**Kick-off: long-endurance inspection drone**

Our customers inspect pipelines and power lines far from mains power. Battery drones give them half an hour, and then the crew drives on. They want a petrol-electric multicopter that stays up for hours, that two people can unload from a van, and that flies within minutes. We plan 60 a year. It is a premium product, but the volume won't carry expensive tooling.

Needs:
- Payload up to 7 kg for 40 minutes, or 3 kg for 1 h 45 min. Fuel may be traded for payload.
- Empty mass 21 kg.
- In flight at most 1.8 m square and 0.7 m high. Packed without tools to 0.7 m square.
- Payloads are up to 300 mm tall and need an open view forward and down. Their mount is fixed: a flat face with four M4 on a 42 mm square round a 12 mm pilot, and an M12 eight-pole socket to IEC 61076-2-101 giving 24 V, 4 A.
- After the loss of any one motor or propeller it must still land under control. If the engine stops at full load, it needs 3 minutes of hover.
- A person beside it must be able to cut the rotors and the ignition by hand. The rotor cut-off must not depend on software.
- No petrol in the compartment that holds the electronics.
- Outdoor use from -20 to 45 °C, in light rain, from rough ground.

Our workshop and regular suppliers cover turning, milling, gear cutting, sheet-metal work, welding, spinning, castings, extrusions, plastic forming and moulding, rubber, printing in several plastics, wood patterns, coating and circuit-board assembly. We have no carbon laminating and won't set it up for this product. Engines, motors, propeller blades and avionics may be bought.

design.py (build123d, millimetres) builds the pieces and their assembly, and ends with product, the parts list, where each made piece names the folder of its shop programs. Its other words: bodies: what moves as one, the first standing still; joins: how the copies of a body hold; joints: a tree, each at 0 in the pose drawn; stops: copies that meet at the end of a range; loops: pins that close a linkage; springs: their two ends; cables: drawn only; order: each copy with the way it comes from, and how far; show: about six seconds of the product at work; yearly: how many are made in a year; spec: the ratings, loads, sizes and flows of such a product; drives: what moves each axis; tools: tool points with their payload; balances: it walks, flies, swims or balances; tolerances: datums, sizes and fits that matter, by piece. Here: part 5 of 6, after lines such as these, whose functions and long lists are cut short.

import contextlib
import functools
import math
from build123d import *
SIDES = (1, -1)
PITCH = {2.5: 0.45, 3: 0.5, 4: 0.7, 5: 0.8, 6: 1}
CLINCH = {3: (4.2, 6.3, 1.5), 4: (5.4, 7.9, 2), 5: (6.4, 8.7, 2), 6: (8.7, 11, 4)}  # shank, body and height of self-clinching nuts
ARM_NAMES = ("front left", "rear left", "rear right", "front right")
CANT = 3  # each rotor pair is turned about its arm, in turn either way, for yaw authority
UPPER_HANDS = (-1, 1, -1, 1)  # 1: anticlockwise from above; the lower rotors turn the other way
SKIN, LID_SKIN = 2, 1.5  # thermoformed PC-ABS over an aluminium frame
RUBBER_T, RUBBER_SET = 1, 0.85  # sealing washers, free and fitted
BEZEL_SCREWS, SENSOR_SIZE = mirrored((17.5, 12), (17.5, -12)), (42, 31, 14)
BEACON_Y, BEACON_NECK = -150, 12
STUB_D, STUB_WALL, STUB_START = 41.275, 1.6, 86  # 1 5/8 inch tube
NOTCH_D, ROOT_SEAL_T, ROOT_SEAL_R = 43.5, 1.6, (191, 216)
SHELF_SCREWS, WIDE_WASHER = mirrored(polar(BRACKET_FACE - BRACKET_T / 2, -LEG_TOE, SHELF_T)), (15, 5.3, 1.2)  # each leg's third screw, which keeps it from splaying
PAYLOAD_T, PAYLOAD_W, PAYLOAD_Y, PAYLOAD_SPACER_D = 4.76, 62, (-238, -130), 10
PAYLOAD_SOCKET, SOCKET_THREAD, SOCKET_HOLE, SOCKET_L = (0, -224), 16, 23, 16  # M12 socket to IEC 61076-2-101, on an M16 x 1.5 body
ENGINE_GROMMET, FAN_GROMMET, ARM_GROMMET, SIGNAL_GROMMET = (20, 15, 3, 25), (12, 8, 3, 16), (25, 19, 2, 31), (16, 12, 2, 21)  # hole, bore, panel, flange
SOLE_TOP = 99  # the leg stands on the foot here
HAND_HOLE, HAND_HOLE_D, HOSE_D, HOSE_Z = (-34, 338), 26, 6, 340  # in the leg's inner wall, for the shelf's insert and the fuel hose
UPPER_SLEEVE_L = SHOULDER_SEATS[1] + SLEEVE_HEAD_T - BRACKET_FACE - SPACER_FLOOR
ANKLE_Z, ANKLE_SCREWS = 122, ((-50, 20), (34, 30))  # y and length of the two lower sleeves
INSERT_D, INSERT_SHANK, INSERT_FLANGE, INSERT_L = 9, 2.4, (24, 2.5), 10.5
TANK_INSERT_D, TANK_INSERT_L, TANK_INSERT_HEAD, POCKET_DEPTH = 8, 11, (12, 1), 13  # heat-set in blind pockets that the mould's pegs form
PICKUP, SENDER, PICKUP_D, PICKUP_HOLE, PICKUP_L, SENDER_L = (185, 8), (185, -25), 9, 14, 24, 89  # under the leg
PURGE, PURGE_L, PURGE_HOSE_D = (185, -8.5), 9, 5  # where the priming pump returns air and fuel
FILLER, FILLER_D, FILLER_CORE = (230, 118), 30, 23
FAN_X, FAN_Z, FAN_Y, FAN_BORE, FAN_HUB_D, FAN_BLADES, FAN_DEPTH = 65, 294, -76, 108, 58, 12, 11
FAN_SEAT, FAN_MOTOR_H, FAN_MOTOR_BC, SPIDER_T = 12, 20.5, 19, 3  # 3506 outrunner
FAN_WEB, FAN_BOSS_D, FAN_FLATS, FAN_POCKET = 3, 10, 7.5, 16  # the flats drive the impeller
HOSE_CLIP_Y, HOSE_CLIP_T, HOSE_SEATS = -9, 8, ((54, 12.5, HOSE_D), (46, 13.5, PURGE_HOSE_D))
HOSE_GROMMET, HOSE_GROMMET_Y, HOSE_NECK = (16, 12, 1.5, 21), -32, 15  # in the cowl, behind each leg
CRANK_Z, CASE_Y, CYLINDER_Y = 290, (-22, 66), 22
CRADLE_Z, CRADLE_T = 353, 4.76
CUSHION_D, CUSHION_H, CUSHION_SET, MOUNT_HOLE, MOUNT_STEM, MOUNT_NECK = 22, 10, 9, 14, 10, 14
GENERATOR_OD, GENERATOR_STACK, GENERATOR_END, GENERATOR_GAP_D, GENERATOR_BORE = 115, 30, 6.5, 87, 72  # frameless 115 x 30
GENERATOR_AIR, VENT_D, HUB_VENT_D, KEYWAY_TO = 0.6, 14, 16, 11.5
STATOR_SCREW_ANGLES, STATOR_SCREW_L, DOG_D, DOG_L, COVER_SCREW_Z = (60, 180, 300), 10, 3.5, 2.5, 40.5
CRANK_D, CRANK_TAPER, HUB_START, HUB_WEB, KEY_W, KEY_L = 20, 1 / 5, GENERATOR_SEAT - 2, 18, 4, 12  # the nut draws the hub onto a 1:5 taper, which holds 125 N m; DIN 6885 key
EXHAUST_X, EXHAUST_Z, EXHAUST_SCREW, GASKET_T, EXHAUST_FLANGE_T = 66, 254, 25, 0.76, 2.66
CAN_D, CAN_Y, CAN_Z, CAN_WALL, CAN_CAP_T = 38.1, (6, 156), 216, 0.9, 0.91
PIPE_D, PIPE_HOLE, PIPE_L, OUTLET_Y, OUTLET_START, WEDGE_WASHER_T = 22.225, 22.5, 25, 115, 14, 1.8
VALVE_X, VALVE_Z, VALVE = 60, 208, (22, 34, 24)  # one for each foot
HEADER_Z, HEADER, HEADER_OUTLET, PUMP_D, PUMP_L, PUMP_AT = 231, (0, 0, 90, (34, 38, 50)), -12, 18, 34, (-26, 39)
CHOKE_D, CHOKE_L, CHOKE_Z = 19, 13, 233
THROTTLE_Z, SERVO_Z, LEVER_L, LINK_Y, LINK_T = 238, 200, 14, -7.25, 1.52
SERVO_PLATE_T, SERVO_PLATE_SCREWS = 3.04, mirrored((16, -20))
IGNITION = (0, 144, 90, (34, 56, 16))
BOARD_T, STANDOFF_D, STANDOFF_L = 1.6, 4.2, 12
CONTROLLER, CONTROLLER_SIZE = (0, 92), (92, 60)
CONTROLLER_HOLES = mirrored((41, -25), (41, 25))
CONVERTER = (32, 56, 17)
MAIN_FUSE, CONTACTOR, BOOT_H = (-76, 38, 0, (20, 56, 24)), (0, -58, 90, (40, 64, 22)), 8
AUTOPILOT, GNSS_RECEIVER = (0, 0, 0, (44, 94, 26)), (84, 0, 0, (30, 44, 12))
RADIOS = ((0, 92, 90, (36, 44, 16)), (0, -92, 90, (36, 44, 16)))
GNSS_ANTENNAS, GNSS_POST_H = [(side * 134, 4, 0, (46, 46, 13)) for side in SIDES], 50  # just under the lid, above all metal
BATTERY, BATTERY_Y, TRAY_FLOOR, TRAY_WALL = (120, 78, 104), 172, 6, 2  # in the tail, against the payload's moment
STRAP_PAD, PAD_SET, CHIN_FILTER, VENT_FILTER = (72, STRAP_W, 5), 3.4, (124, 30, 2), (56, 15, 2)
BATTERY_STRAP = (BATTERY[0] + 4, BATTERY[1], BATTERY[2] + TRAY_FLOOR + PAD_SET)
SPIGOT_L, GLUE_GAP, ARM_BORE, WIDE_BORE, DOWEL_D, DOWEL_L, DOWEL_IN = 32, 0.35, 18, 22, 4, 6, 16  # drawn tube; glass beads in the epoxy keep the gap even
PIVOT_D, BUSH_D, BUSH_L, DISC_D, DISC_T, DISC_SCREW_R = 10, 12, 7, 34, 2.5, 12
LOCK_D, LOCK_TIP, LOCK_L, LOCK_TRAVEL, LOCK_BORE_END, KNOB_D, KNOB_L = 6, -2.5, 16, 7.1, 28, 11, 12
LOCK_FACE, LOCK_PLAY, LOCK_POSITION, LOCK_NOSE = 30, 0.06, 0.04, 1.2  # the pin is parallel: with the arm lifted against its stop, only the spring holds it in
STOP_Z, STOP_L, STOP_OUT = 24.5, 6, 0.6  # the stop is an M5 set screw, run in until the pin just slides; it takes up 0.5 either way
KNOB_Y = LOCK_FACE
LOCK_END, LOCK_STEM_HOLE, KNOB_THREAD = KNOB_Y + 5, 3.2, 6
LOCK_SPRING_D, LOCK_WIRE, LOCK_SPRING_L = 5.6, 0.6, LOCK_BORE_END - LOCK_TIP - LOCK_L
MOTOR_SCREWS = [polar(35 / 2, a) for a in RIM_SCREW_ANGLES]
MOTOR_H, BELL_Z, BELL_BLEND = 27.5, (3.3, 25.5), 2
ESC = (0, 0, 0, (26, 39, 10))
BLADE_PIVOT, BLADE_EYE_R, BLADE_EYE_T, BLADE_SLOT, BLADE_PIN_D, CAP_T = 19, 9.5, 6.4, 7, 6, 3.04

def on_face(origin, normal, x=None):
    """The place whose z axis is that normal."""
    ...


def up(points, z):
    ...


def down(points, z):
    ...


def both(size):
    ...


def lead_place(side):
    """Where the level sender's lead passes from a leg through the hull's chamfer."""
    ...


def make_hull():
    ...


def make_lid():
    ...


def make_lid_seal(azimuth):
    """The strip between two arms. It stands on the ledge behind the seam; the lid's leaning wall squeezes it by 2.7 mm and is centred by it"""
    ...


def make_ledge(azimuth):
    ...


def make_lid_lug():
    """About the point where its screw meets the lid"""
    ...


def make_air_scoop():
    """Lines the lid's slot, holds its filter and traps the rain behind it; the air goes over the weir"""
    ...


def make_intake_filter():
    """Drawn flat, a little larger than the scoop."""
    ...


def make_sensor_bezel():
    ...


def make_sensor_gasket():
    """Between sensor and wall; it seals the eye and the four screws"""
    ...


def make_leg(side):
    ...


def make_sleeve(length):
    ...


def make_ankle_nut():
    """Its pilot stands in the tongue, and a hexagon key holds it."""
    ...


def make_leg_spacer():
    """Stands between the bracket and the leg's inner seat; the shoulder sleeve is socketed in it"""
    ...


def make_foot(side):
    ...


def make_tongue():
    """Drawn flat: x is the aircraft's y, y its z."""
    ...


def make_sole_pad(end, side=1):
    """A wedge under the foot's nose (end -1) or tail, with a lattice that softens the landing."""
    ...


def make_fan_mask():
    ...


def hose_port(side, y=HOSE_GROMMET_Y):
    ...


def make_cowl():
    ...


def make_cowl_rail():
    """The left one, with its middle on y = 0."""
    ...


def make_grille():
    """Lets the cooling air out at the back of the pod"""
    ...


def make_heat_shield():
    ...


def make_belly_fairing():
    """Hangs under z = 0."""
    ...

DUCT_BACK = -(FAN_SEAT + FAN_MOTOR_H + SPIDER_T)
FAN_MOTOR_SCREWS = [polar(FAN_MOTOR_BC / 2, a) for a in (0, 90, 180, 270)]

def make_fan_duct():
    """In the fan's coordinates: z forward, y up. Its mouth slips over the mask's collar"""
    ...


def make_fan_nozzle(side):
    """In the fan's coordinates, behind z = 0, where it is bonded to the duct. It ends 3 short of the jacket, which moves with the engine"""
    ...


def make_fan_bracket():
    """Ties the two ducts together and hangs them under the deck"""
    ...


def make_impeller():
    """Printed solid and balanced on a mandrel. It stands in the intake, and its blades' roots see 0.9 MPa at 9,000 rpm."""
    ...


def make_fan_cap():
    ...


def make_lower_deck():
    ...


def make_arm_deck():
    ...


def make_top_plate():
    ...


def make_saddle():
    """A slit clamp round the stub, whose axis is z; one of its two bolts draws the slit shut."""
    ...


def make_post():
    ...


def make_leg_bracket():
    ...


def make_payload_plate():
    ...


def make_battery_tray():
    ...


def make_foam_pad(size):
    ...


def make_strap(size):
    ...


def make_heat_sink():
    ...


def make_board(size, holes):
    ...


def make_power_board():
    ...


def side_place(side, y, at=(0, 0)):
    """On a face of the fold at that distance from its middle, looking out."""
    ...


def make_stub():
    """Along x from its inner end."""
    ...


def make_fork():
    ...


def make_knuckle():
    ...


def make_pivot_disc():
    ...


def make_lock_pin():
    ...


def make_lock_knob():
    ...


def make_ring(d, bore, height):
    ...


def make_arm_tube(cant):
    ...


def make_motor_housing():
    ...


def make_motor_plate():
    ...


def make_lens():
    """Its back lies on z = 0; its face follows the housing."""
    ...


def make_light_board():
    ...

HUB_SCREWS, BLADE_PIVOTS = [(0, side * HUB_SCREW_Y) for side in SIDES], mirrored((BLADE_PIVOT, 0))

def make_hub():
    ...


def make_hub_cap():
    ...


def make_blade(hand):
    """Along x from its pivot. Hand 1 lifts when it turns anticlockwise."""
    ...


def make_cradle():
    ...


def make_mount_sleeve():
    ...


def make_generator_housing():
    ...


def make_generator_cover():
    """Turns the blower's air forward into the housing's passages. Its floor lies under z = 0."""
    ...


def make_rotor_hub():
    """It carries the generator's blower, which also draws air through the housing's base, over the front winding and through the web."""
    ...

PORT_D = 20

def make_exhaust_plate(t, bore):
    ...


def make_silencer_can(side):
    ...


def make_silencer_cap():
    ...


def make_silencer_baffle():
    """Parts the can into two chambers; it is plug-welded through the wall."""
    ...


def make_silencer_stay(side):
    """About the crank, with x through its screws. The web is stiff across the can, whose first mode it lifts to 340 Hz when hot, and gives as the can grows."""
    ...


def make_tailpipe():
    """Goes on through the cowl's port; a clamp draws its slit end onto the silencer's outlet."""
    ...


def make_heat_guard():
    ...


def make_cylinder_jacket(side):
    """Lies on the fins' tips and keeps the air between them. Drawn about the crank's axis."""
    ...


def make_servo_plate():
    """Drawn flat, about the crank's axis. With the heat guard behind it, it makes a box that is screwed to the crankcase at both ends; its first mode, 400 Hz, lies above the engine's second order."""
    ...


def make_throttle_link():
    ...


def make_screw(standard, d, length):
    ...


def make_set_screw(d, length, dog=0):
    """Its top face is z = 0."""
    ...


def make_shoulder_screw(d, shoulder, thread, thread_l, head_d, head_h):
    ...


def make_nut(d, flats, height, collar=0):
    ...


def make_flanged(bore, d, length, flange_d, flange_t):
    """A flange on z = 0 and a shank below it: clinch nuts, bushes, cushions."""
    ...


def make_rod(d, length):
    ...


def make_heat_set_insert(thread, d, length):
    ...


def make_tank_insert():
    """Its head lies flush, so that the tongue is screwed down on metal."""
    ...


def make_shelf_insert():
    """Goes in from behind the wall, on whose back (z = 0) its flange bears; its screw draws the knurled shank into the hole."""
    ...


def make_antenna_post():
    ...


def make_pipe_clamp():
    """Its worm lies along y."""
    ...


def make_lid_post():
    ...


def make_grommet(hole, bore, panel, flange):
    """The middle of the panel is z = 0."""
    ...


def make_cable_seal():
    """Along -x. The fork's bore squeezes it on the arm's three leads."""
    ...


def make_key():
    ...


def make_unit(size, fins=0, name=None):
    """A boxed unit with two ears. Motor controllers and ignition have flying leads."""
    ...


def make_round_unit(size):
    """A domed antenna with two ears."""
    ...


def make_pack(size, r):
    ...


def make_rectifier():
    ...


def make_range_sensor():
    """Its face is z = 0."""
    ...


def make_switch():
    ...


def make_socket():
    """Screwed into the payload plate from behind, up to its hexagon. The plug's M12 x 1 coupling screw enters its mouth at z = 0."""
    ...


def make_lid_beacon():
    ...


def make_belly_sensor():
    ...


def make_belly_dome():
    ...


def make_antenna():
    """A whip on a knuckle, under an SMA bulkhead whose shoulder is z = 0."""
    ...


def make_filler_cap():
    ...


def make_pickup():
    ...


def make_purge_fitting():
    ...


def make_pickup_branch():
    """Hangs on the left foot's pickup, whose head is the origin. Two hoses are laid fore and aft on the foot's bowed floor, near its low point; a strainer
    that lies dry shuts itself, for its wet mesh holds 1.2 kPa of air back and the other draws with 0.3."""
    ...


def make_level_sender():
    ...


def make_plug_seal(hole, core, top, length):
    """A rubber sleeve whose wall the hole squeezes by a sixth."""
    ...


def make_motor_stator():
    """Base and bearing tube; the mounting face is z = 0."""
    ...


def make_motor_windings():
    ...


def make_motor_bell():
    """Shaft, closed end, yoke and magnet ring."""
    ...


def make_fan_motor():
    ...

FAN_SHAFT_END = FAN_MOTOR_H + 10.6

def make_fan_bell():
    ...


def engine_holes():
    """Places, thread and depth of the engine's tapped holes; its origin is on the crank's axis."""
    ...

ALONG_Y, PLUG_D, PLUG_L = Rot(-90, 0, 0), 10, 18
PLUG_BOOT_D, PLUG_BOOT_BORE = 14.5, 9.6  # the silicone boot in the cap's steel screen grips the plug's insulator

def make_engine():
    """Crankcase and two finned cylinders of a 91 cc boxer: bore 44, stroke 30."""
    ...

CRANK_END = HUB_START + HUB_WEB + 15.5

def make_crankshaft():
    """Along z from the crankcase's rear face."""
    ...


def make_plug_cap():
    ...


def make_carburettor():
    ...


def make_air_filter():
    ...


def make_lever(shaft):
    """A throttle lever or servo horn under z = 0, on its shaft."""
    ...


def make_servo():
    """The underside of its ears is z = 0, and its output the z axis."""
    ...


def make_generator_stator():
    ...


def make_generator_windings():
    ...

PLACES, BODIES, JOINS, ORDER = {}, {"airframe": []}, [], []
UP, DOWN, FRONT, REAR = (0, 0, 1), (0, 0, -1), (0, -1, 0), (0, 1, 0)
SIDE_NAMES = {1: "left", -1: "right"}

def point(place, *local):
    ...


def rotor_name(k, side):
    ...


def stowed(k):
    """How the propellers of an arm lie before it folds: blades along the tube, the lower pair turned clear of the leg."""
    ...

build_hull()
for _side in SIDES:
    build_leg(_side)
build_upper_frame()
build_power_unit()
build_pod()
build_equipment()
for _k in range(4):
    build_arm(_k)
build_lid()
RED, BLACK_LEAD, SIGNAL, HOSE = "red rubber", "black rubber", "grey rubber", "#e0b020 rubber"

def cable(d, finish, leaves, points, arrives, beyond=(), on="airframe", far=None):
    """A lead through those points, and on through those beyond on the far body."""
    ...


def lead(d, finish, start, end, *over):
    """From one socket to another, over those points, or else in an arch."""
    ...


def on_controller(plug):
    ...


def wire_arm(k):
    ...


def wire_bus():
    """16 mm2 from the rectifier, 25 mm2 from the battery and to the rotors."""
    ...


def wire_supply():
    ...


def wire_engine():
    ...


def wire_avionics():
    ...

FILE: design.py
def pipe_fuel():
    for side in SIDES:
        turn = lambda *points: [(side * x, y, z) for x, y, z in points]
        front, port = CASE_Y[0] - SERVO_PLATE_T, hose_port(side)
        through = lambda dy: [point(Pos(0, dy) * port, 0, 0, out) for out in (3, -4)]
        clip = lambda x, z, _: turn(*[(FAN_X + x, FAN_Y - DUCT_BACK + z, FAN_Z + HOSE_CLIP_Y + dz) for dz in both(HOSE_CLIP_T)[::-1]])
        lead(HOSE_D, HOSE, Pos(side * PICKUP[0], PICKUP[1], SOLE_TOP + 12), on_face((side * (VALVE_X + VALVE[0] / 2), front - 12, VALVE_Z), (side, 0, 0)),
             *turn((177, 0, 150), (162, -13, 230), (154, -26, 306), (147, -29, 332)), *through(2.6), *turn((112, -28, 328), (116, -28, 305)), *clip(*HOSE_SEATS[0]), *turn((115, -30, 250), (99, -35, 217)))
        lead(PURGE_HOSE_D, HOSE, Pos(side * PURGE[0], PURGE[1], SOLE_TOP + 12), PLACES["Priming pump"][0] * (Pos(0, 0, PUMP_L) if side > 0 else Rot(180, 0, 0)),
             *turn((177, -13, 150), (162, -24, 230), (154, -34, 306), (147, -35, 332)), *through(-3.1), *turn((109, -32, 335), (105.5, -24, 322), (109, -25, 303)), *clip(*HOSE_SEATS[1]),
             *turn((106, -36, 250), (92, -58, 218), (60, -66, 206)))
        lead(HOSE_D, HOSE, on_face((side * VALVE_X, front - VALVE[2], VALVE_Z + 8), FRONT), on_face((side * HEADER[3][1] / 2, front - 44, HEADER_Z - 6), (side, 0, 0)), *turn((50, -65, 220)))
        hole = lead_place(side)
        lead(2.5, SIGNAL, Pos(side * SENDER[0], SENDER[1], SOLE_TOP + 12), on_controller(f"{SIDE_NAMES[side]} level"), *turn((176, -30, 150), (161, -46, 230), (154, -68, 310), (164, -71, 366)),
             point(hole, 0, 0, 6), point(hole, 0, 0, -6), *turn((140, -59.5, 414), (116, -30, 432), (68, 60, 462), (44, 78, 450)))
    cable(HOSE_D, HOSE, REAR, [(HEADER_OUTLET, CASE_Y[0] - SERVO_PLATE_T, HEADER_Z), (HEADER_OUTLET, CYLINDER_Y - 18, HEADER_Z)], REAR)


for _k in range(4):
    wire_arm(_k)
wire_bus()
wire_supply()
wire_engine()
wire_avionics()
pipe_fuel()


# ================================================================ the product
def spun(turns):
    """Engine, fans and rotors after so many turns of the rotors."""
    rotors = {rotor_name(k, side): side * UPPER_HANDS[k] * 360 * turns for k in range(4) for side in SIDES}
    return rotors | {"crankshaft": 720 * turns, "left fan": 720 * turns, "right fan": 720 * turns}


def for_arms(part, value):
    return {f"{name} {part}": value for name in ARM_NAMES}


STOWED = {joint: angle for k in range(4) for joint, angle in stowed(k).items()}
SHOW = [{"move": spun(1) | {"servo horn": -30}, "seconds": 1, "steady": True}, {"light": True, "seconds": 0.1},
        {"move": spun(6) | {"servo horn": 30}, "seconds": 2, "steady": True},
        {"move": STOWED | {rotor: angle + STOWED[rotor] for rotor, angle in spun(7).items() if rotor in STOWED} | for_arms("lock", LOCK_TRAVEL), "seconds": 1.2},
        {"move": for_arms("arm", 85), "seconds": 1.2}, {"move": for_arms("arm", 0), "seconds": 1}, {"move": for_arms("lock", 0), "seconds": 0.2}]

AL_6061, AL_7075, AL_SHEET, STAINLESS = "aluminium 6061-T6", "aluminium 7075-T6", "aluminium 5052-H32", "stainless steel 304"
GREY, CHARCOAL, BLACK, BARE, SCREW_BLACK = "#868b94 paint", "#3a3b3d plastic", "#161618 anodised aluminium", "aluminium", "blackened steel"
ANODISED_GREY = "#868b94 anodised aluminium"
MOTOR = "brushless outrunner motor 6712, 115 rpm/V, 48 V 1200 W, with two 688-2RS bearings"
ENGINE = "two-stroke petrol boxer engine 91 cc 6.5 kW at 8500 rpm, with pumping diaphragm carburettor, throttle return spring, choke with a 12 V 6 W rotary solenoid (sprung open), crank sensor and Pt1000 head sensor"
GENERATOR_STATOR = "stator of a frameless generator 115 x 30, wound for 50 V 110 A at 8500 rpm, class H, with Pt1000 winding sensor and three pin holes"
SERVO_UNIT = "brushless standard servo 1 N m, 12 V, sealed, with contactless position sensor and horn"
FAN_MOTOR = "brushless outrunner motor 3506 with built-in driver, PWM input (low stops it) and pulse output, 24 V 100 W"
BELLY_LIGHT = "LED strobe beacon 24 V 3 W"
PICKUP_UNIT = "push-in petrol tank fitting with barbed FKM seal and two 3 mm hose tails"
PURGE_UNIT = "push-in petrol tank fitting with barbed FKM seal and a 2.5 mm hose tail"
HEADER_UNIT = "petrol header tank 55 ml with felt pickup, and a brushless 12 V 4 W priming pump with check valve on its air port"
SENDER_UNIT = "push-in capacitive petrol level sender 90 mm with barbed FKM seal, 12 V, output 0 to 3 V"
INSERT_THREAD = (Pos(0, 0, INSERT_SHANK),), 5, INSERT_SHANK + INSERT_L - 1.5
FILLER_UNIT = "vented lever filler cap 30 mm with FKM expanding seal"
PLUG_CAP_UNIT = "screened spark-plug cap with silicone boot for an M10 x 1 plug"


def thread(male, d, start, end, pitch=None):
    return {"male": male, "d": d, "pitch": pitch or PITCH[d], "from": list(start), "to": list(end)}


def tapped(places, d, depth, pitch=None):
    return [thread(False, d, point(place), point(place, 0, 0, -depth), pitch) for place in places]


def made(folder, material, finish, **more):
    return {"folder": folder, "material": material, "finish": finish, **more}


def lock_tolerance(width, y, at):
    """The lock's hole is placed from a cheek and the pivot's bore."""
    return {"general": "ISO 2768-mK", "datums": [[0, width / 2, -10], [0, width / 2 - 2, 0]], "features": [{"at": point(side_place(1, y, at)), "size": "H7", "position": LOCK_POSITION}]}


def bought(name, material, finish, grams, threads=None, **more):
    return {"bought": name, "material": material, "finish": finish, "grams": grams, **more} | ({"threads": threads} if threads else {})


if __name__ == "__main__":
    assembly = Compound(children=[
        *[place * part for part in [make_hull()] for place in PLACES["Hull"]],  # Hull
        *[place * part for part in [make_lid()] for place in PLACES["Lid"]],  # Lid
        *[place * part for part in [make_fan_mask()] for place in PLACES["Fan mask"]],  # Fan mask
        *[place * part for part in [make_lid_seal(-90)] for place in PLACES["End seal"]],  # End seal
        *[place * part for part in [make_lid_seal(0)] for place in PLACES["Side seal"]],  # Side seal
        *[place * part for part in [make_ledge(-90)] for place in PLACES["End ledge"]],  # End ledge
        *[place * part for part in [make_ledge(0)] for place in PLACES["Side ledge"]],  # Side ledge
        *[place * part for part in [make_lid_lug()] for place in PLACES["Lid lug"]],  # Lid lug
        *[place * part for part in [make_air_scoop()] for place in PLACES["Air scoop"]],  # Air scoop
        *[place * part for part in [make_intake_filter()] for place in PLACES["Intake filter"]],  # Intake filter
        *[place * part for part in [make_foam_pad(CHIN_FILTER)] for place in PLACES["Chin filter"]],  # Chin filter
        *[place * part for part in [make_foam_pad(VENT_FILTER)] for place in PLACES["Vent filter"]],  # Vent filter
        *[place * part for part in [make_foam_pad(STRAP_PAD)] for place in PLACES["Strap pad"]],  # Strap pad
        *[place * part for part in [make_sensor_gasket()] for place in PLACES["Sensor gasket"]],  # Sensor gasket
        *[place * part for part in [make_sensor_bezel()] for place in PLACES["Sensor bezel"]],  # Sensor bezel
        *[place * part for part in [make_leg(1)] for place in PLACES["Left leg"]],  # Left leg
        *[place * part for part in [make_foot(1)] for place in PLACES["Left foot tank"]],  # Left foot tank
        *[place * part for part in [make_sole_pad(-1, 1)] for place in PLACES["Left toe pad"]],  # Left toe pad
        *[place * part for part in [make_leg(-1)] for place in PLACES["Right leg"]],  # Right leg
        *[place * part for part in [make_foot(-1)] for place in PLACES["Right foot tank"]],  # Right foot tank
        *[place * part for part in [make_sole_pad(-1, -1)] for place in PLACES["Right toe pad"]],  # Right toe pad
        *[place * part for part in [make_sole_pad(1)] for place in PLACES["Heel pad"]],  # Heel pad
        *[place * part for part in [make_sleeve(UPPER_SLEEVE_L)] for place in PLACES["Shoulder sleeve"]],  # Shoulder sleeve
        *[place * part for part in [make_sleeve(ANKLE_SCREWS[0][1])] for place in PLACES["Front ankle sleeve"]],  # Front ankle sleeve
        *[place * part for part in [make_sleeve(ANKLE_SCREWS[1][1])] for place in PLACES["Rear ankle sleeve"]],  # Rear ankle sleeve
        *[place * part for part in [make_ankle_nut()] for place in PLACES["Ankle nut"]],  # Ankle nut
        *[place * part for part in [make_leg_spacer()] for place in PLACES["Leg spacer"]],  # Leg spacer
        *[place * part for part in [make_tongue()] for place in PLACES["Foot tongue"]],  # Foot tongue
        *[place * part for part in [make_cowl()] for place in PLACES["Cowl"]],  # Cowl
        *[place * part for part in [make_cowl_rail()] for place in PLACES["Cowl rail"]],  # Cowl rail
        *[place * part for part in [make_fan_bracket()] for place in PLACES["Fan bracket"]],  # Fan bracket
        *[place * part for part in [make_grille()] for place in PLACES["Grille"]],  # Grille
        *[place * part for part in [make_heat_shield()] for place in PLACES["Heat shield"]],  # Heat shield
        *[place * part for part in [make_belly_fairing()] for place in PLACES["Belly fairing"]],  # Belly fairing
        *[place * part for part in [make_fan_duct()] for place in PLACES["Fan duct"]],  # Fan duct
        *[place * part for part in [make_fan_nozzle(1)] for place in PLACES["Left fan nozzle"]],  # Left fan nozzle
        *[place * part for part in [make_fan_nozzle(-1)] for place in PLACES["Right fan nozzle"]],  # Right fan nozzle
        *[place * part for part in [make_impeller()] for place in PLACES["Fan impeller"]],  # Fan impeller
        *[place * part for part in [make_fan_cap()] for place in PLACES["Fan cap"]],  # Fan cap
        *[place * part for part in [make_lower_deck()] for place in PLACES["Lower deck"]],  # Lower deck
        *[place * part for part in [make_arm_deck()] for place in PLACES["Arm deck"]],  # Arm deck
        *[place * part for part in [make_top_plate()] for place in PLACES["Top plate"]],  # Top plate
        *[place * part for part in [make_saddle()] for place in PLACES["Saddle"]],  # Saddle
        *[place * part for part in [make_post()] for place in PLACES["Post"]],  # Post
        *[place * part for part in [make_leg_bracket()] for place in PLACES["Leg bracket"]],  # Leg bracket
        *[place * part for part in [make_payload_plate()] for place in PLACES["Payload plate"]],  # Payload plate
        *[place * part for part in [make_battery_tray()] for place in PLACES["Battery tray"]],  # Battery tray
        *[place * part for part in [make_strap(BATTERY_STRAP)] for place in PLACES["Battery strap"]],  # Battery strap
        *[place * part for part in [make_heat_sink()] for place in PLACES["Heat sink"]],  # Heat sink
        *[place * part for part in [make_power_board()] for place in PLACES["Power board"]],  # Power board
        *[place * part for part in [make_board(CONTROLLER_SIZE, CONTROLLER_HOLES)] for place in PLACES["Hybrid controller"]],  # Hybrid controller
        *[place * part for part in [make_light_board()] for place in PLACES["Light board"]],  # Light board
        *[place * part for part in [make_stub()] for place in PLACES["Arm stub"]],  # Arm stub
        *[place * part for part in [make_fork()] for place in PLACES["Fold fork"]],  # Fold fork
        *[place * part for part in [make_knuckle()] for place in PLACES["Fold knuckle"]],  # Fold knuckle
        *[place * part for part in [make_pivot_disc()] for place in PLACES["Pivot disc"]],  # Pivot disc
        *[place * part for part in [make_lock_pin()] for place in PLACES["Lock pin"]],  # Lock pin
        *[place * part for part in [make_lock_knob()] for place in PLACES["Lock knob"]],  # Lock knob
        *[place * part for part in [make_ring(LOCK_SPRING_D, LOCK_SPRING_D - 2 * LOCK_WIRE, LOCK_SPRING_L)] for place in PLACES["Lock spring"]],  # Lock spring
        *[place * part for part in [make_arm_tube(CANT)] for place in PLACES["Arm tube, right twist"]],  # Arm tube, right twist
        *[place * part for part in [make_arm_tube(-CANT)] for place in PLACES["Arm tube, left twist"]],  # Arm tube, left twist
        *[place * part for part in [make_motor_housing()] for place in PLACES["Motor housing"]],  # Motor housing
        *[place * part for part in [make_motor_plate()] for place in PLACES["Motor plate"]],  # Motor plate
        *[place * part for part in [make_lens()] for place in PLACES["Red lens"]],  # Red lens
        *[place * part for part in [make_lens()] for place in PLACES["Green lens"]],  # Green lens
        *[place * part for part in [make_lens()] for place in PLACES["Clear lens"]],  # Clear lens
        *[place * part for part in [make_hub()] for place in PLACES["Propeller hub"]],  # Propeller hub
        *[place * part for part in [make_hub_cap()] for place in PLACES["Hub cap"]],  # Hub cap
        *[place * part for part in [make_cradle()] for place in PLACES["Cradle"]],  # Cradle
        *[place * part for part in [make_mount_sleeve()] for place in PLACES["Mount sleeve"]],  # Mount sleeve
        *[place * part for part in [make_generator_housing()] for place in PLACES["Generator housing"]],  # Generator housing
        *[place * part for part in [make_generator_cover()] for place in PLACES["Generator cover"]],  # Generator cover
        *[place * part for part in [make_rotor_hub()] for place in PLACES["Rotor hub"]],  # Rotor hub
        *[place * part for part in [make_exhaust_plate(GASKET_T, PORT_D)] for place in PLACES["Exhaust gasket"]],  # Exhaust gasket
        *[place * part for part in [make_exhaust_plate(EXHAUST_FLANGE_T, PIPE_HOLE)] for place in PLACES["Exhaust flange"]],  # Exhaust flange
        *[place * part for part in [make_ring(PIPE_D, PIPE_D - 2 * CAN_WALL, PIPE_L)] for place in PLACES["Silencer pipe"]],  # Silencer pipe
        *[place * part for part in [make_silencer_can(1)] for place in PLACES["Left silencer can"]],  # Left silencer can
        *[place * part for part in [make_silencer_can(-1)] for place in PLACES["Right silencer can"]],  # Right silencer can
        *[place * part for part in [make_silencer_cap()] for place in PLACES["Silencer cap"]],  # Silencer cap
        *[place * part for part in [make_silencer_baffle()] for place in PLACES["Silencer baffle"]],  # Silencer baffle
        *[place * part for part in [make_silencer_stay(1)] for place in PLACES["Left silencer stay"]],  # Left silencer stay
        *[place * part for part in [make_silencer_stay(-1)] for place in PLACES["Right silencer stay"]],  # Right silencer stay
        *[place * part for part in [make_tailpipe()] for place in PLACES["Tailpipe"]],  # Tailpipe
        *[place * part for part in [make_heat_guard()] for place in PLACES["Heat guard"]],  # Heat guard
        *[place * part for part in [make_cylinder_jacket(1)] for place in PLACES["Left cylinder jacket"]],  # Left cylinder jacket
        *[place * part for part in [make_cylinder_jacket(-1)] for place in PLACES["Right cylinder jacket"]],  # Right cylinder jacket
        *[place * part for part in [make_servo_plate()] for place in PLACES["Servo plate"]],  # Servo plate
        *[place * part for part in [make_throttle_link()] for place in PLACES["Throttle link"]],  # Throttle link
        *[place * part for part in [make_blade(1)] for place in PLACES["Anticlockwise propeller blade"]],  # Anticlockwise propeller blade
        *[place * part for part in [make_blade(-1)] for place in PLACES["Clockwise propeller blade"]],  # Clockwise propeller blade
        *[place * part for part in [make_motor_stator()] for place in PLACES["Motor stator"]],  # Motor stator
        *[place * part for part in [make_motor_windings()] for place in PLACES["Motor windings"]],  # Motor windings
        *[place * part for part in [make_ring(16, 8, 5)] for place in PLACES["Motor bearing"]],  # Motor bearing
        *[place * part for part in [make_motor_bell()] for place in PLACES["Motor bell"]],  # Motor bell
        *[place * part for part in [make_unit(ESC[3])] for place in PLACES["Motor controller"]],  # Motor controller
        *[place * part for part in [make_engine()] for place in PLACES["Engine"]],  # Engine
        *[place * part for part in [make_crankshaft()] for place in PLACES["Crankshaft"]],  # Crankshaft
        *[place * part for part in [make_carburettor()] for place in PLACES["Carburettor"]],  # Carburettor
        *[place * part for part in [make_lever(42)] for place in PLACES["Throttle lever"]],  # Throttle lever
        *[place * part for part in [make_plug_cap()] for place in PLACES["Plug cap"]],  # Plug cap
        *[place * part for part in [make_ring(PLUG_BOOT_D, PLUG_BOOT_BORE, PLUG_L)] for place in PLACES["Plug cap boot"]],  # Plug cap boot
        *[place * part for part in [make_rod(CHOKE_D, CHOKE_L)] for place in PLACES["Choke solenoid"]],  # Choke solenoid
        *[place * part for part in [make_air_filter()] for place in PLACES["Air filter"]],  # Air filter
        *[place * part for part in [make_unit(IGNITION[3])] for place in PLACES["Ignition unit"]],  # Ignition unit
        *[place * part for part in [make_generator_stator()] for place in PLACES["Generator stator"]],  # Generator stator
        *[place * part for part in [make_generator_windings()] for place in PLACES["Generator windings"]],  # Generator windings
        *[place * part for part in [make_ring(GENERATOR_GAP_D - 2 * GENERATOR_AIR, GENERATOR_BORE, GENERATOR_STACK)] for place in PLACES["Generator rotor"]],  # Generator rotor
        *[place * part for part in [make_key()] for place in PLACES["Crank key"]],  # Crank key
        *[place * part for part in [make_servo()] for place in PLACES["Throttle servo"]],  # Throttle servo
        *[place * part for part in [make_lever(9.5)] for place in PLACES["Servo horn"]],  # Servo horn
        *[place * part for part in [make_shoulder_screw(4, 2, 3, 3.8, 6, 2.5)] for place in PLACES["Link pin, thread lock"]],  # Link pin, thread lock
        *[place * part for part in [make_flanged(MOUNT_STEM, MOUNT_HOLE, CRADLE_T / 2, CUSHION_D, CUSHION_H)] for place in PLACES["Cushion"]],  # Cushion
        *[place * part for part in [make_ring(22, 6.6, 2)] for place in PLACES["Mount washer"]],  # Mount washer
        *[place * part for part in [make_fan_motor()] for place in PLACES["Fan motor"]],  # Fan motor
        *[place * part for part in [make_fan_bell()] for place in PLACES["Fan motor bell"]],  # Fan motor bell
        *[place * part for part in [make_pack(BATTERY, 4)] for place in PLACES["Battery"]],  # Battery
        *[place * part for part in [make_unit(MAIN_FUSE[3], 0, "Main fuse")] for place in PLACES["Main fuse"]],  # Main fuse
        *[place * part for part in [make_unit(CONTACTOR[3], 0, "Rotor contactor")] for place in PLACES["Rotor contactor"]],  # Rotor contactor
        *[place * part for part in [make_rectifier()] for place in PLACES["Rectifier"]],  # Rectifier
        *[place * part for part in [make_unit(CONVERTER, 5, "Converter 24 V")] for place in PLACES["Converter 24 V"]],  # Converter 24 V
        *[place * part for part in [make_unit(CONVERTER, 5, "Converter 12 V")] for place in PLACES["Converter 12 V"]],  # Converter 12 V
        *[place * part for part in [make_unit(CONVERTER, 5, "Converter 5 V")] for place in PLACES["Converter 5 V"]],  # Converter 5 V
        *[place * part for part in [make_unit(CONVERTER, 5, "Payload converter")] for place in PLACES["Payload converter"]],  # Payload converter
        *[place * part for part in [make_unit(CONVERTER, 5, "Backup converter")] for place in PLACES["Backup converter"]],  # Backup converter
        *[place * part for part in [make_unit(VALVE, 0, "Fuel valve")] for place in PLACES["Fuel valve"]],  # Fuel valve
        *[place * part for part in [make_unit(HEADER[3])] for place in PLACES["Header tank"]],  # Header tank
        *[place * part for part in [make_rod(PUMP_D, PUMP_L)] for place in PLACES["Priming pump"]],  # Priming pump
        *[place * part for part in [make_plug_seal(PICKUP_D, 5, 0, 8)] for place in PLACES["Fuel pickup seal"]],  # Fuel pickup seal
        *[place * part for part in [make_pickup()] for place in PLACES["Fuel pickup"]],  # Fuel pickup
        *[place * part for part in [make_pickup_branch()] for place in PLACES["Pickup branch"]],  # Pickup branch
        *[place * part for part in [make_purge_fitting()] for place in PLACES["Purge fitting"]],  # Purge fitting
        *[place * part for part in [make_plug_seal(PICKUP_D, 5, 0, 8)] for place in PLACES["Purge fitting seal"]],  # Purge fitting seal
        *[place * part for part in [make_level_sender()] for place in PLACES["Level sender"]],  # Level sender
        *[place * part for part in [make_plug_seal(PICKUP_D, 5, 0, 8)] for place in PLACES["Level sender seal"]],  # Level sender seal
        *[place * part for part in [make_filler_cap()] for place in PLACES["Filler cap"]],  # Filler cap
        *[place * part for part in [make_plug_seal(FILLER_D, FILLER_CORE, 0.2, 10.2)] for place in PLACES["Filler cap seal"]],  # Filler cap seal
        *[place * part for part in [make_tank_insert()] for place in PLACES["Tank insert"]],  # Tank insert
        *[place * part for part in [make_shelf_insert()] for place in PLACES["Shelf insert"]],  # Shelf insert
        *[place * part for part in [make_pipe_clamp()] for place in PLACES["Pipe clamp"]],  # Pipe clamp

        *[place * part for part in [make_unit(AUTOPILOT[3], 0, "Autopilot")] for place in PLACES["Autopilot"]],  # Autopilot
        *[place * part for part in [make_unit(GNSS_RECEIVER[3], 0, "GNSS receiver")] for place in PLACES["GNSS receiver"]],  # GNSS receiver
        *[place * part for part in [make_round_unit(GNSS_ANTENNAS[0][3])] for place in PLACES["GNSS antenna"]],  # GNSS antenna
        *[place * part for part in [make_antenna_post()] for place in PLACES["Antenna post, thread lock"]],  # Antenna post, thread lock
        *[place * part for part in [make_unit(RADIOS[0][3], 5, "Main radio")] for place in PLACES["Main radio"]],  # Main radio
        *[place * part for part in [make_unit(RADIOS[1][3], 5, "Backup radio")] for place in PLACES["Backup radio"]],  # Backup radio
        *[place * part for part in [make_antenna()] for place in PLACES["Link antenna"]],  # Link antenna
        *[place * part for part in [make_nut(6.35, 8, 2)] for place in PLACES["Antenna nut"]],  # Antenna nut
        *[place * part for part in [make_range_sensor()] for place in PLACES["Range sensor"]],  # Range sensor
        *[place * part for part in [make_switch()] for place in PLACES["Rotor disarm switch"]],  # Rotor disarm switch
        *[place * part for part in [make_switch()] for place in PLACES["Ignition stop switch"]],  # Ignition stop switch
        *[place * part for part in [make_switch()] for place in PLACES["Master switch"]],  # Master switch
        *[place * part for part in [make_nut(12, 14, 2.5)] for place in PLACES["Switch nut"]],  # Switch nut
        *[place * part for part in [make_socket()] for place in PLACES["Payload socket"]],  # Payload socket
        *[place * part for part in [make_lid_beacon()] for place in PLACES["Lid beacon"]],  # Lid beacon
        *[place * part for part in [make_ring(33, BEACON_NECK + 0.2, RUBBER_T)] for place in PLACES["Beacon gasket"]],  # Beacon gasket
        *[place * part for part in [make_ring(9, 4.2, RUBBER_T)] for place in PLACES["Sealing washer"]],  # Sealing washer
        *[place * part for part in [make_belly_sensor()] for place in PLACES["Belly beacon"]],  # Belly beacon
        *[place * part for part in [make_belly_dome()] for place in PLACES["Belly beacon dome"]],  # Belly beacon dome
        *[place * part for part in [make_grommet(*ENGINE_GROMMET)] for place in PLACES["Engine grommet"]],  # Engine grommet
        *[place * part for part in [make_grommet(*FAN_GROMMET)] for place in PLACES["Fan grommet"]],  # Fan grommet
        *[place * part for part in [make_grommet(*ARM_GROMMET)] for place in PLACES["Arm grommet"]],  # Arm grommet
        *[place * part for part in [make_grommet(*SIGNAL_GROMMET)] for place in PLACES["Signal grommet"]],  # Signal grommet
        *[place * part for part in [make_grommet(*HOSE_GROMMET)] for place in PLACES["Hose grommet"]],  # Hose grommet
        *[place * part for part in [make_cable_seal()] for place in PLACES["Arm cable seal"]],  # Arm cable seal
        *[place * part for part in [make_ring(STUB_D + 2 * ROOT_SEAL_T, STUB_D + 0.05, ROOT_SEAL_R[1] - ROOT_SEAL_R[0])] for place in PLACES["Root seal"]],  # Root seal
        *[place * part for part in [make_ring(9, 5.4, WEDGE_WASHER_T)] for place in PLACES["Exhaust lock washer"]],  # Exhaust lock washer
        *[place * part for part in [make_ring(PAYLOAD_SPACER_D, 5.3, SKIN)] for place in PLACES["Payload spacer"]],  # Payload spacer
        *[place * part for part in [make_flanged(PIVOT_D + 0.03, BUSH_D, BUSH_L - 1, 18, 1)] for place in PLACES["Fold bush"]],  # Fold bush
        *[place * part for part in [make_shoulder_screw(BLADE_PIN_D - 0.04, 10, 5, 6, 9, 2.5)] for place in PLACES["Blade pin, thread lock"]],  # Blade pin, thread lock
        *[place * part for part in [make_lid_post()] for place in PLACES["Lid post, thread lock"]],  # Lid post, thread lock
        *[place * part for part in [make_flanged(3, CLINCH[3][0], 0.76, *CLINCH[3][1:])] for place in PLACES["Thin clinch nut M3"]],  # Thin clinch nut M3
        *[place * part for part in [make_flanged(3, CLINCH[3][0], 0.9, *CLINCH[3][1:])] for place in PLACES["Clinch nut M3"]],  # Clinch nut M3
        *[place * part for part in [make_flanged(4, CLINCH[4][0], 0.9, *CLINCH[4][1:])] for place in PLACES["Clinch nut M4"]],  # Clinch nut M4
        *[place * part for part in [make_rod(3, 10)] for place in PLACES["Unit stud"]],  # Unit stud
        *[place * part for part in [make_nut(3, 5.5, 2.4, 1.6)] for place in PLACES["Unit nut"]],  # Unit nut
        *[place * part for part in [make_ring(STANDOFF_D, 3, STANDOFF_L)] for place in PLACES["Board standoff"]],  # Board standoff
        *[place * part for part in [make_flanged(5, CLINCH[5][0], 0.9, *CLINCH[5][1:])] for place in PLACES["Clinch nut M5"]],  # Clinch nut M5
        *[place * part for part in [make_flanged(6, CLINCH[6][0], 0.9, *CLINCH[6][1:])] for place in PLACES["Clinch nut M6"]],  # Clinch nut M6
        *[place * part for part in [make_rod(4, 10)] for place in PLACES["Strap stud"]],  # Strap stud
        *[place * part for part in [make_nut(4, 7, 3.2, 1.8)] for place in PLACES["Strap nut"]],  # Strap nut
        *[place * part for part in [make_nut(5, 8, 4.7, 1.5)] for place in PLACES["Impeller nut"]],  # Impeller nut
        *[place * part for part in [make_nut(12, 18, 10.8)] for place in PLACES["Crank nut, thread lock"]],  # Crank nut, thread lock
        *[place * part for part in [make_ring(24, 13, 2.5)] for place in PLACES["Crank washer"]],  # Crank washer
        *[place * part for part in [make_ring(*WIDE_WASHER)] for place in PLACES["Wide washer"]],  # Wide washer
        *[place * part for part in [make_ring(12, 6.4, 0.5)] for place in PLACES["Blade wave washer"]],  # Blade wave washer
        *[place * part for part in [make_rod(DOWEL_D, DOWEL_L)] for place in PLACES["Dowel"]],  # Dowel
        *[place * part for part in [make_heat_set_insert(3, 4, 6)] for place in PLACES["Duct insert"]],  # Duct insert
        *[place * part for part in [make_heat_set_insert(4, 5, 8)] for place in PLACES["Lug insert"]],  # Lug insert
        *[place * part for part in [make_screw("ISO4762", 2.5, 10)] for place in PLACES["Bezel screw, nylon patch"]],  # Bezel screw, nylon patch
        *[place * part for part in [make_screw("ISO7380", 4, 10)] for place in PLACES["Frame screw, thread lock"]],  # Frame screw, thread lock
        *[place * part for part in [make_screw("ISO4762", 5, 10)] for place in PLACES["Rectifier screw, thread lock"]],  # Rectifier screw, thread lock
        *[place * part for part in [make_screw("ISO7380", 4, 8)] for place in PLACES["Sink screw, thread lock"]],  # Sink screw, thread lock
        *[place * part for part in [make_screw("ISO4762", 5, 14)] for place in PLACES["Exhaust screw"]],  # Exhaust screw
        *[place * part for part in [make_screw("ISO7380", 6, 12)] for place in PLACES["Generator screw, thread lock"]],  # Generator screw, thread lock
        *[place * part for part in [make_set_screw(5, STATOR_SCREW_L, DOG_L)] for place in PLACES["Stator screw, thread lock"]],  # Stator screw, thread lock
        *[place * part for part in [make_screw("ISO7380", 4, 8)] for place in PLACES["Engine screw, thread lock"]],  # Engine screw, thread lock
        *[place * part for part in [make_screw("ISO7380", 4, 10)] for place in PLACES["Servo plate screw, thread lock"]],  # Servo plate screw, thread lock
        *[place * part for part in [make_screw("ISO7380", 3, 6)] for place in PLACES["Unit screw, thread lock"]],  # Unit screw, thread lock
        *[place * part for part in [make_screw("ISO7380", 6, 16)] for place in PLACES["Cradle screw, thread lock"]],  # Cradle screw, thread lock
        *[place * part for part in [make_screw("ISO4762", 6, 50)] for place in PLACES["Mount screw, thread lock"]],  # Mount screw, thread lock
        *[place * part for part in [make_screw("ISO7380", 3, 6)] for place in PLACES["Fan motor screw, nylon patch"]],  # Fan motor screw, nylon patch
        *[place * part for part in [make_screw("ISO7380", 3, 10)] for place in PLACES["Pod screw, nylon patch"]],  # Pod screw, nylon patch
        *[place * part for part in [make_screw("ISO10642", 3, 8)] for place in PLACES["Duct screw, nylon patch"]],  # Duct screw, nylon patch
        *[place * part for part in [make_screw("ISO7380", 4, 12)] for place in PLACES["Fan bracket screw, nylon patch"]],  # Fan bracket screw, nylon patch
        *[place * part for part in [make_screw("ISO7380", 3, 8)] for place in PLACES["Belly screw, nylon patch"]],  # Belly screw, nylon patch
        *[place * part for part in [make_screw("ISO7380", 3, 6)] for place in PLACES["Cowl screw, thread lock"]],  # Cowl screw, thread lock
        *[place * part for part in [make_screw("ISO10642", 5, 12)] for place in PLACES["Payload screw, nylon patch"]],  # Payload screw, nylon patch
        *[place * part for part in [make_screw("ISO7380", 3, 6)] for place in PLACES["Board screw, nylon patch"]],  # Board screw, nylon patch
        *[place * part for part in [make_screw("ISO7380", 3, 6)] for place in PLACES["Antenna screw, nylon patch"]],  # Antenna screw, nylon patch
        *[place * part for part in [make_screw("ISO4762", 6, 25)] for place in PLACES["Front ankle screw, thread lock"]],  # Front ankle screw, thread lock
        *[place * part for part in [make_screw("ISO4762", 6, 35)] for place in PLACES["Rear ankle screw, thread lock"]],  # Rear ankle screw, thread lock
        *[place * part for part in [make_screw("ISO4762", 6, 45)] for place in PLACES["Leg screw, thread lock"]],  # Leg screw, thread lock
        *[place * part for part in [make_screw("ISO4762", 5, 35)] for place in PLACES["Shelf screw, thread lock"]],  # Shelf screw, thread lock
        *[place * part for part in [make_screw("ISO7380", 5, 16)] for place in PLACES["Foot screw, thread lock"]],  # Foot screw, thread lock
        *[place * part for part in [make_screw("ISO4762", 5, 60)] for place in PLACES["Saddle bolt, thread lock"]],  # Saddle bolt, thread lock
        *[place * part for part in [make_screw("ISO10642", 4, 10)] for place in PLACES["Motor screw, thread lock"]],  # Motor screw, thread lock
        *[place * part for part in [make_screw("ISO10642", 3, 8)] for place in PLACES["Rim screw, thread lock"]],  # Rim screw, thread lock
        *[place * part for part in [make_screw("ISO10642", 3, 6)] for place in PLACES["Disc screw, thread lock"]],  # Disc screw, thread lock
        *[place * part for part in [make_screw("ISO7380", 4, 20)] for place in PLACES["Hub screw, thread lock"]],  # Hub screw, thread lock
        *[place * part for part in [make_screw("TAPPING", 2.2, 6.5)] for place in PLACES["Light screw"]],  # Light screw
        *[place * part for part in [make_set_screw(5, STOP_L)] for place in PLACES["Stop screw, thread lock"]],  # Stop screw, thread lock
        *[place * part for part in [make_screw("ISO7380", 4, 8)] for place in PLACES["Lid screw, nylon patch"]],  # Lid screw, nylon patch
    ])

product = {
    "name": "Hybrid coaxial eight-rotor drone",
    "yearly": 60,
    "pieces": {
        "Hull": made("hull", "PC-ABS", GREY),
        "Lid": made("lid", "PC-ABS", GREY),
        "Fan mask": made("fan_mask", "PC-ABS", GREY),
        "End seal": made("end_seal", "foam", "black foam"),
        "Side seal": made("side_seal", "foam", "black foam"),
        "End ledge": made("end_ledge", "ABS", "black plastic"),
        "Side ledge": made("side_ledge", "ABS", "black plastic"),
        "Lid lug": made("lid_lug", "ASA", "black plastic"),
        "Air scoop": made("air_scoop", "ASA", "black plastic"),
        "Intake filter": made("intake_filter", "foam", "black foam"),
        "Chin filter": made("chin_filter", "foam", "black foam"),
        "Vent filter": made("vent_filter", "foam", "black foam"),
        "Strap pad": made("strap_pad", "foam", "black foam"),
        "Sensor gasket": made("sensor_gasket", "rubber EPDM", "black rubber"),
        "Sensor bezel": made("sensor_bezel", "ASA", CHARCOAL),
        "Left leg": made("left_leg", "PA6", GREY),
        "Left foot tank": made("left_foot_tank", "PA6", GREY),
        "Left toe pad": made("left_toe_pad", "rubber NBR", "#3a3b3d rubber"),
        "Right leg": made("right_leg", "PA6", GREY),
        "Right foot tank": made("right_foot_tank", "PA6", GREY),
        "Right toe pad": made("right_toe_pad", "rubber NBR", "#3a3b3d rubber"),
        "Heel pad": made("heel_pad", "rubber NBR", "#3a3b3d rubber"),
        "Shoulder sleeve": made("shoulder_sleeve", AL_6061, ANODISED_GREY),
        "Front ankle sleeve": made("front_ankle_sleeve", AL_6061, ANODISED_GREY),
        "Rear ankle sleeve": made("rear_ankle_sleeve", AL_6061, ANODISED_GREY),
        "Ankle nut": made("ankle_nut", AL_6061, ANODISED_GREY),
        "Leg spacer": made("leg_spacer", AL_6061, BARE),
        "Foot tongue": made("foot_tongue", AL_6061, GREY),
        "Cowl": made("cowl", AL_SHEET, GREY),
        "Cowl rail": made("cowl_rail", AL_SHEET, BARE),
        "Fan bracket": made("fan_bracket", AL_6061, BARE),
        "Grille": made("grille", AL_SHEET, GREY),
        "Heat shield": made("heat_shield", AL_SHEET, BARE),
        "Belly fairing": made("belly_fairing", "ASA", "#868b94 plastic"),
        "Fan duct": made("fan_duct", "ASA", "black plastic"),
        "Left fan nozzle": made("left_fan_nozzle", "ASA", "black plastic"),
        "Right fan nozzle": made("right_fan_nozzle", "ASA", "black plastic"),
        "Fan impeller": made("fan_impeller", "ASA", "black plastic"),
        "Fan cap": made("fan_cap", "ASA", "#5c5e61 plastic"),
        "Lower deck": made("lower_deck", AL_6061, BARE),
        "Arm deck": made("arm_deck", AL_6061, BARE),
        "Top plate": made("top_plate", AL_6061, BARE),
        "Saddle": made("saddle", AL_6061, BARE),
        "Post": made("post", AL_6061, BARE),
        "Leg bracket": made("leg_bracket", AL_6061, BARE),
        "Payload plate": made("payload_plate", AL_6061, GREY, threads=tapped(down([PAYLOAD_SOCKET], 0), SOCKET_THREAD, PAYLOAD_T, 1.5)),
        "Battery tray": made("battery_tray", "ASA", "black plastic"),
        "Battery strap": made("battery_strap", AL_SHEET, BARE),
        "Heat sink": made("heat_sink", "aluminium 6063-T6", BARE),
        "Power board": made("power_board", "FR4", "green"),
        "Hybrid controller": made("hybrid_controller", "FR4", "green"),
        "Light board": made("light_board", "FR4", "white"),
        "Arm stub": made("arm_stub", AL_6061, GREY),
        "Fold fork": made("fold_fork", AL_7075, BLACK),
        "Fold knuckle": made("fold_knuckle", AL_7075, BLACK),
        "Pivot disc": made("pivot_disc", AL_7075, BLACK),
        "Lock pin": made("lock_pin", "stainless steel 303", "stainless steel", threads=[thread(True, 3, (0, 0, LOCK_END), (0, 0, KNOB_Y))]),
        "Lock knob": made("lock_knob", AL_6061, BLACK, threads=tapped([Rot(180, 0, 0)], 3, KNOB_THREAD)),
        "Lock spring": made("lock_spring", STAINLESS, "stainless steel"),
        "Arm tube, right twist": made("arm_tube_right", AL_6061, GREY),
        "Arm tube, left twist": made("arm_tube_left", AL_6061, GREY),
        "Motor housing": made("motor_housing", AL_6061, BLACK),
        "Motor plate": made("motor_plate", AL_6061, BLACK),
        "Red lens": made("lens", "PETG", "#ff6a55 plastic"),
        "Green lens": made("lens", "PETG", "#a8e070 plastic"),
        "Clear lens": made("lens", "PETG", "clear"),
        "Propeller hub": made("propeller_hub", AL_7075, BLACK),
        "Hub cap": made("hub_cap", AL_7075, BLACK),
        "Cradle": made("cradle", AL_6061, BARE),
        "Mount sleeve": made("mount_sleeve", AL_6061, BARE),
        "Generator housing": made("generator_housing", AL_6061, BARE),
        "Generator cover": made("generator_cover", AL_SHEET, BARE),
        "Rotor hub": made("rotor_hub", AL_7075, BARE),
        "Exhaust gasket": made("exhaust_gasket", "copper", "copper"),
        "Exhaust flange": made("exhaust_flange", STAINLESS, "stainless steel"),
        "Silencer pipe": made("silencer_pipe", STAINLESS, "stainless steel"),
        "Left silencer can": made("left_silencer_can", STAINLESS, "stainless steel"),
        "Right silencer can": made("right_silencer_can", STAINLESS, "stainless steel"),
        "Silencer cap": made("silencer_cap", STAINLESS, "stainless steel"),
        "Silencer baffle": made("silencer_baffle", STAINLESS, "stainless steel"),
        "Left silencer stay": made("left_silencer_stay", STAINLESS, "stainless steel"),
        "Right silencer stay": made("right_silencer_stay", STAINLESS, "stainless steel"),
        "Tailpipe": made("tailpipe", STAINLESS, "stainless steel"),
        "Heat guard": made("heat_guard", AL_SHEET, BARE),
        "Left cylinder jacket": made("left_cylinder_jacket", AL_SHEET, BARE),
        "Right cylinder jacket": made("right_cylinder_jacket", AL_SHEET, BARE),
        "Servo plate": made("servo_plate", AL_6061, BARE),
        "Throttle link": made("throttle_link", AL_7075, BARE),
        "Anticlockwise propeller blade": bought("folding propeller blade 28 x 9.2, anticlockwise", "carbon-epoxy", "#626366 plastic", 38),
        "Clockwise propeller blade": bought("folding propeller blade 28 x 9.2, clockwise", "carbon-epoxy", "#626366 plastic", 38),
        "Motor stator": bought(MOTOR, "aluminium", BLACK, 48, tapped(down(MOTOR_SCREWS, 0), 4, 6)),
        "Motor windings": bought(MOTOR, "copper on silicon steel", "copper", 150),
        "Motor bearing": bought(MOTOR, "bearing steel", "steel", 4),
        "Motor bell": bought(MOTOR, "aluminium, steel yoke, neodymium magnets", BLACK, 95, tapped(up(HUB_SCREWS, MOTOR_H), 4, MOTOR_H - 22)),
        "Motor controller": bought("potted brushless speed controller 12S 40 A with CAN and a current-limited 5 V output", "aluminium, epoxy", BLACK, 22),
        "Engine": bought(ENGINE, "aluminium", BARE, 1750, [t for places, size, depth in engine_holes() for t in tapped(places, size, depth)]),
        "Crankshaft": bought(ENGINE, "steel", "steel", 620, [thread(True, 12, (0, 0, CRANK_END), (0, 0, HUB_START + HUB_WEB - 0.5), 1.25)]),
        "Carburettor": bought(ENGINE, "aluminium", BARE, 120),
        "Throttle lever": bought(ENGINE, "steel", "zinc steel", 12, tapped([Pos(LEVER_L, 0)], 3, 4)),
        "Plug cap": bought(PLUG_CAP_UNIT, "stainless steel", "stainless steel", 26),
        "Plug cap boot": bought(PLUG_CAP_UNIT, "silicone", "black rubber", 2),
        "Choke solenoid": bought(ENGINE, "steel, copper", "zinc steel", 30),
        "Air filter": bought("clamp-on wire-gauze air filter 26 mm", "stainless steel gauze", "blackened steel", 18),
        "Ignition unit": bought("twin capacitor-discharge ignition 12 V 8 W, screened, potted and ignition-protected", "aluminium", BARE, 120),
        "Generator stator": bought(GENERATOR_STATOR, "laminated silicon steel", "steel", 659),
        "Generator windings": bought(GENERATOR_STATOR, "copper, potted", "copper", 185),
        "Generator rotor": bought("sleeved magnet rotor for a frameless generator 115 x 30, bore 72", "steel ring with samarium-cobalt magnets", "nickel", 440),
        "Crank key": bought("parallel key DIN 6885 A 4 x 4 x 12", "steel C45", "steel", 1.4),
        "Throttle servo": bought(SERVO_UNIT, "PA6-GF30", "black plastic", 52),
        "Servo horn": bought(SERVO_UNIT, "aluminium", BARE, 3, tapped([Pos(LEVER_L, 0)], 3, 4)),
        "Link pin, thread lock": bought("shoulder screw 4 x 2, M3", "stainless steel", "stainless steel", 1, [thread(True, 3, (0, 0, -2), (0, 0, -5.8))]),
        "Cushion": bought("stepped anti-vibration bush 22 x 10, 50 Shore A", "silicone", "black rubber", 4),
        "Mount washer": bought("washer DIN 440 M6", "stainless steel", "stainless steel", 5),
        "Fan motor": bought(FAN_MOTOR, "aluminium, copper", BLACK, 42, tapped(down(FAN_MOTOR_SCREWS, 0), 3, 4)),
        "Fan motor bell": bought(FAN_MOTOR, "aluminium, steel, magnets", BLACK, 28, [thread(True, 5, (0, 0, FAN_SHAFT_END), (0, 0, FAN_MOTOR_H + FAN_WEB))]),
        "Battery": bought("lithium polymer pack 12S 44.4 V 8 Ah 25 C with protection board, remote switch input, thermistor and anti-spark plug", "lithium polymer cells in a sleeve", "#1e3a6e plastic", 2000),
        "Main fuse": bought("bolt-down fuse 200 A 58 V in a covered holder", "PA6-GF30, copper", "black plastic", 45),
        "Rotor contactor": bought("solid-state contactor 60 V 300 A, normally open, with precharge, enable loop, state output and a 30 A fused tap", "aluminium, copper, epoxy", BLACK, 140),
        "Rectifier": bought("active three-phase MOSFET rectifier and starter 60 V 160 A, 55 W loss at 110 A, with over-voltage clamp", "epoxy on copper", "black plastic", 170),
        "Converter 24 V": bought("step-down converter 60 V to 24 V 10 A", "aluminium", BARE, 50),
        "Converter 12 V": bought("step-down converter 60 V to 12 V 8 A", "aluminium", BARE, 50),
        "Converter 5 V": bought("step-down converter 60 V to 5 V 8 A", "aluminium", BARE, 50),
        "Payload converter": bought("step-down converter 60 V to 24 V 4 A, current-limited", "aluminium", BARE, 45),
        "Backup converter": bought("step-down converter 60 V to 5 V 8 A", "aluminium", BARE, 50),
        "Fuel valve": bought("petrol solenoid valve 12 V 2 W, normally closed, with filter and 3 mm hose tails", "aluminium, FKM", BARE, 36),
        "Header tank": bought(HEADER_UNIT, "aluminium", BARE, 36),
        "Priming pump": bought(HEADER_UNIT, "PPS, FKM, steel", "black plastic", 28),
        "Fuel pickup seal": bought(PICKUP_UNIT, "rubber FKM", "black rubber", 1),
        "Fuel pickup": bought(PICKUP_UNIT, "stainless steel", "stainless steel", 6),
        "Pickup branch": bought("two-point petrol pickup: branched hose 3.5 x 5.5 with two self-closing 70 um mesh strainers", "rubber FKM", "#e0b020 rubber", 22, tube=5.5),
        "Purge fitting": bought(PURGE_UNIT, "stainless steel", "stainless steel", 4),
        "Purge fitting seal": bought(PURGE_UNIT, "rubber FKM", "black rubber", 1),
        "Level sender": bought(SENDER_UNIT, "aluminium", BARE, 9),
        "Level sender seal": bought(SENDER_UNIT, "rubber FKM", "black rubber", 1),
        "Filler cap": bought(FILLER_UNIT, "aluminium", BLACK, 21),
        "Filler cap seal": bought(FILLER_UNIT, "rubber FKM", "black rubber", 5),
        "Tank insert": bought("headed heat-set insert M5, 8 x 11, head 12", "brass", "brass", 3.3, tapped([Pos()], 5, TANK_INSERT_L)),
        "Shelf insert": bought("closed-end back-flanged tank nut M5, knurled", AL_7075, BARE, 4, tapped(*INSERT_THREAD)),
        "Pipe clamp": bought("worm-drive hose clip DIN 3017, 20 to 32, 9 wide", "stainless steel", "stainless steel", 14),
        "Autopilot": bought("autopilot with damped inertial sensors, compass, barometer, CAN, two supply inputs and current-limited ports, 5 V 3 W", "aluminium", "#e8731c paint", 95),
        "GNSS receiver": bought("RTK satellite receiver for two antennas, 5 V 1 W", "aluminium", BLACK, 28),
        "GNSS antenna": bought("active multi-band satellite antenna", "PC", "black plastic", 25),
        "Antenna post, thread lock": bought("female hexagon standoff M3 x 50, 5.5 across flats", "aluminium", BARE, 3.2, tapped([Pos(0, 0, GNSS_POST_H), Rot(180, 0, 0)], 3, 9)),
        "Main radio": bought("2.4 GHz data link 5 V 6 W with SMA lead", "aluminium", BLACK, 48),
        "Backup radio": bought("868 MHz control link 3 W with SMA lead, two diode-joined supply inputs of 5 to 14 V, and a latching cut-off contact that opens only on command", "aluminium", BLACK, 30),
        "Link antenna": bought("whip antenna on an SMA bulkhead", "TPU, brass", "black plastic", 14, [thread(True, 6.35, (0, 0, -12), (0, 0, 0), 0.706)]),
        "Antenna nut": bought("SMA nut 1/4-36", "brass", "nickel", 0.4, [thread(False, 6.35, (0, 0, 0), (0, 0, 2), 0.706)]),
        "Range sensor": bought("laser range sensor 40 m with CAN, 5 V 1 W", "PC", "#7b716c plastic", 22, tapped(up(BEZEL_SCREWS, -SKIN), 2.5, 7)),
        "Rotor disarm switch": bought("latching push switch 12 mm IP67, 24 V 2 A", "stainless steel", "red plastic", 8, [thread(True, 12, (0, 0, -9), (0, 0, 0), 0.75)]),
        "Ignition stop switch": bought("latching push switch 12 mm IP67, 24 V 2 A", "stainless steel", "yellow plastic", 8, [thread(True, 12, (0, 0, -9), (0, 0, 0), 0.75)]),
        "Master switch": bought("latching push switch 12 mm IP67, 24 V 2 A", "stainless steel", "black plastic", 8, [thread(True, 12, (0, 0, -9), (0, 0, 0), 0.75)]),
        "Switch nut": bought("panel nut M12 x 0.75", "brass", "nickel", 1, [thread(False, 12, (0, 0, 0), (0, 0, 2.5), 0.75)]),
        "Payload socket": bought("M12 female panel socket, 8 poles, 24 V 4 A and data, M16 x 1.5 body", "brass", "nickel", 16, [thread(True, SOCKET_THREAD, (0, 0, 0), (0, 0, PAYLOAD_T), 1.5), thread(False, 12, (0, 0, 0), (0, 0, 8), 1)]),
        "Lid beacon": bought("LED anti-collision beacon 5 V 3 W", "PC", "white plastic", 12, [thread(True, 12, (0, 0, -9), (0, 0, 0), 0.75)]),
        "Beacon gasket": bought("flat sealing washer 12 x 33 x 1", "rubber EPDM", "black rubber", 1),
        "Sealing washer": bought("flat sealing washer 4 x 9 x 1", "rubber EPDM", "#868b94 rubber", 0.1),
        "Belly beacon": bought(BELLY_LIGHT, "aluminium", BLACK, 18),
        "Belly beacon dome": bought(BELLY_LIGHT, "PC", "clear", 1),
        "Engine grommet": bought("rubber grommet for a 20 mm hole, 20 x 15, 3 mm panel", "rubber NBR", "black rubber", 2.2, flexible=True),
        "Fan grommet": bought("rubber grommet for a 12 mm hole, 12 x 8, 3 mm panel", "rubber NBR", "black rubber", 1, flexible=True),
        "Arm grommet": bought("rubber grommet for a 25 mm hole, 25 x 19, 2 mm panel", "rubber EPDM", "black rubber", 2.8, flexible=True),
        "Signal grommet": bought("rubber grommet for a 16 mm hole, 16 x 12, 2 mm panel", "rubber EPDM", "black rubber", 1.4, flexible=True),
        "Hose grommet": bought("rubber grommet for a 16 mm hole, 16 x 12, 1.5 mm panel", "rubber NBR", "black rubber", 1.3, flexible=True),
        "Arm cable seal": bought("slit multi-cable sealing insert for a 22 mm bore, 2 x 6 and 1 x 3.5", "rubber EPDM", "black rubber", 4),
        "Root seal": bought("closed-cell foam sleeve 41 x 1.6, 25 long", "foam", "#868b94 foam", 1),
        "Exhaust lock washer": bought("wedge-lock washer pair M5, DIN 25201", "stainless steel", "stainless steel", 0.5),
        "Payload spacer": bought("aluminium spacer 10 x 5.3 x 2", "aluminium", BARE, 0.3),
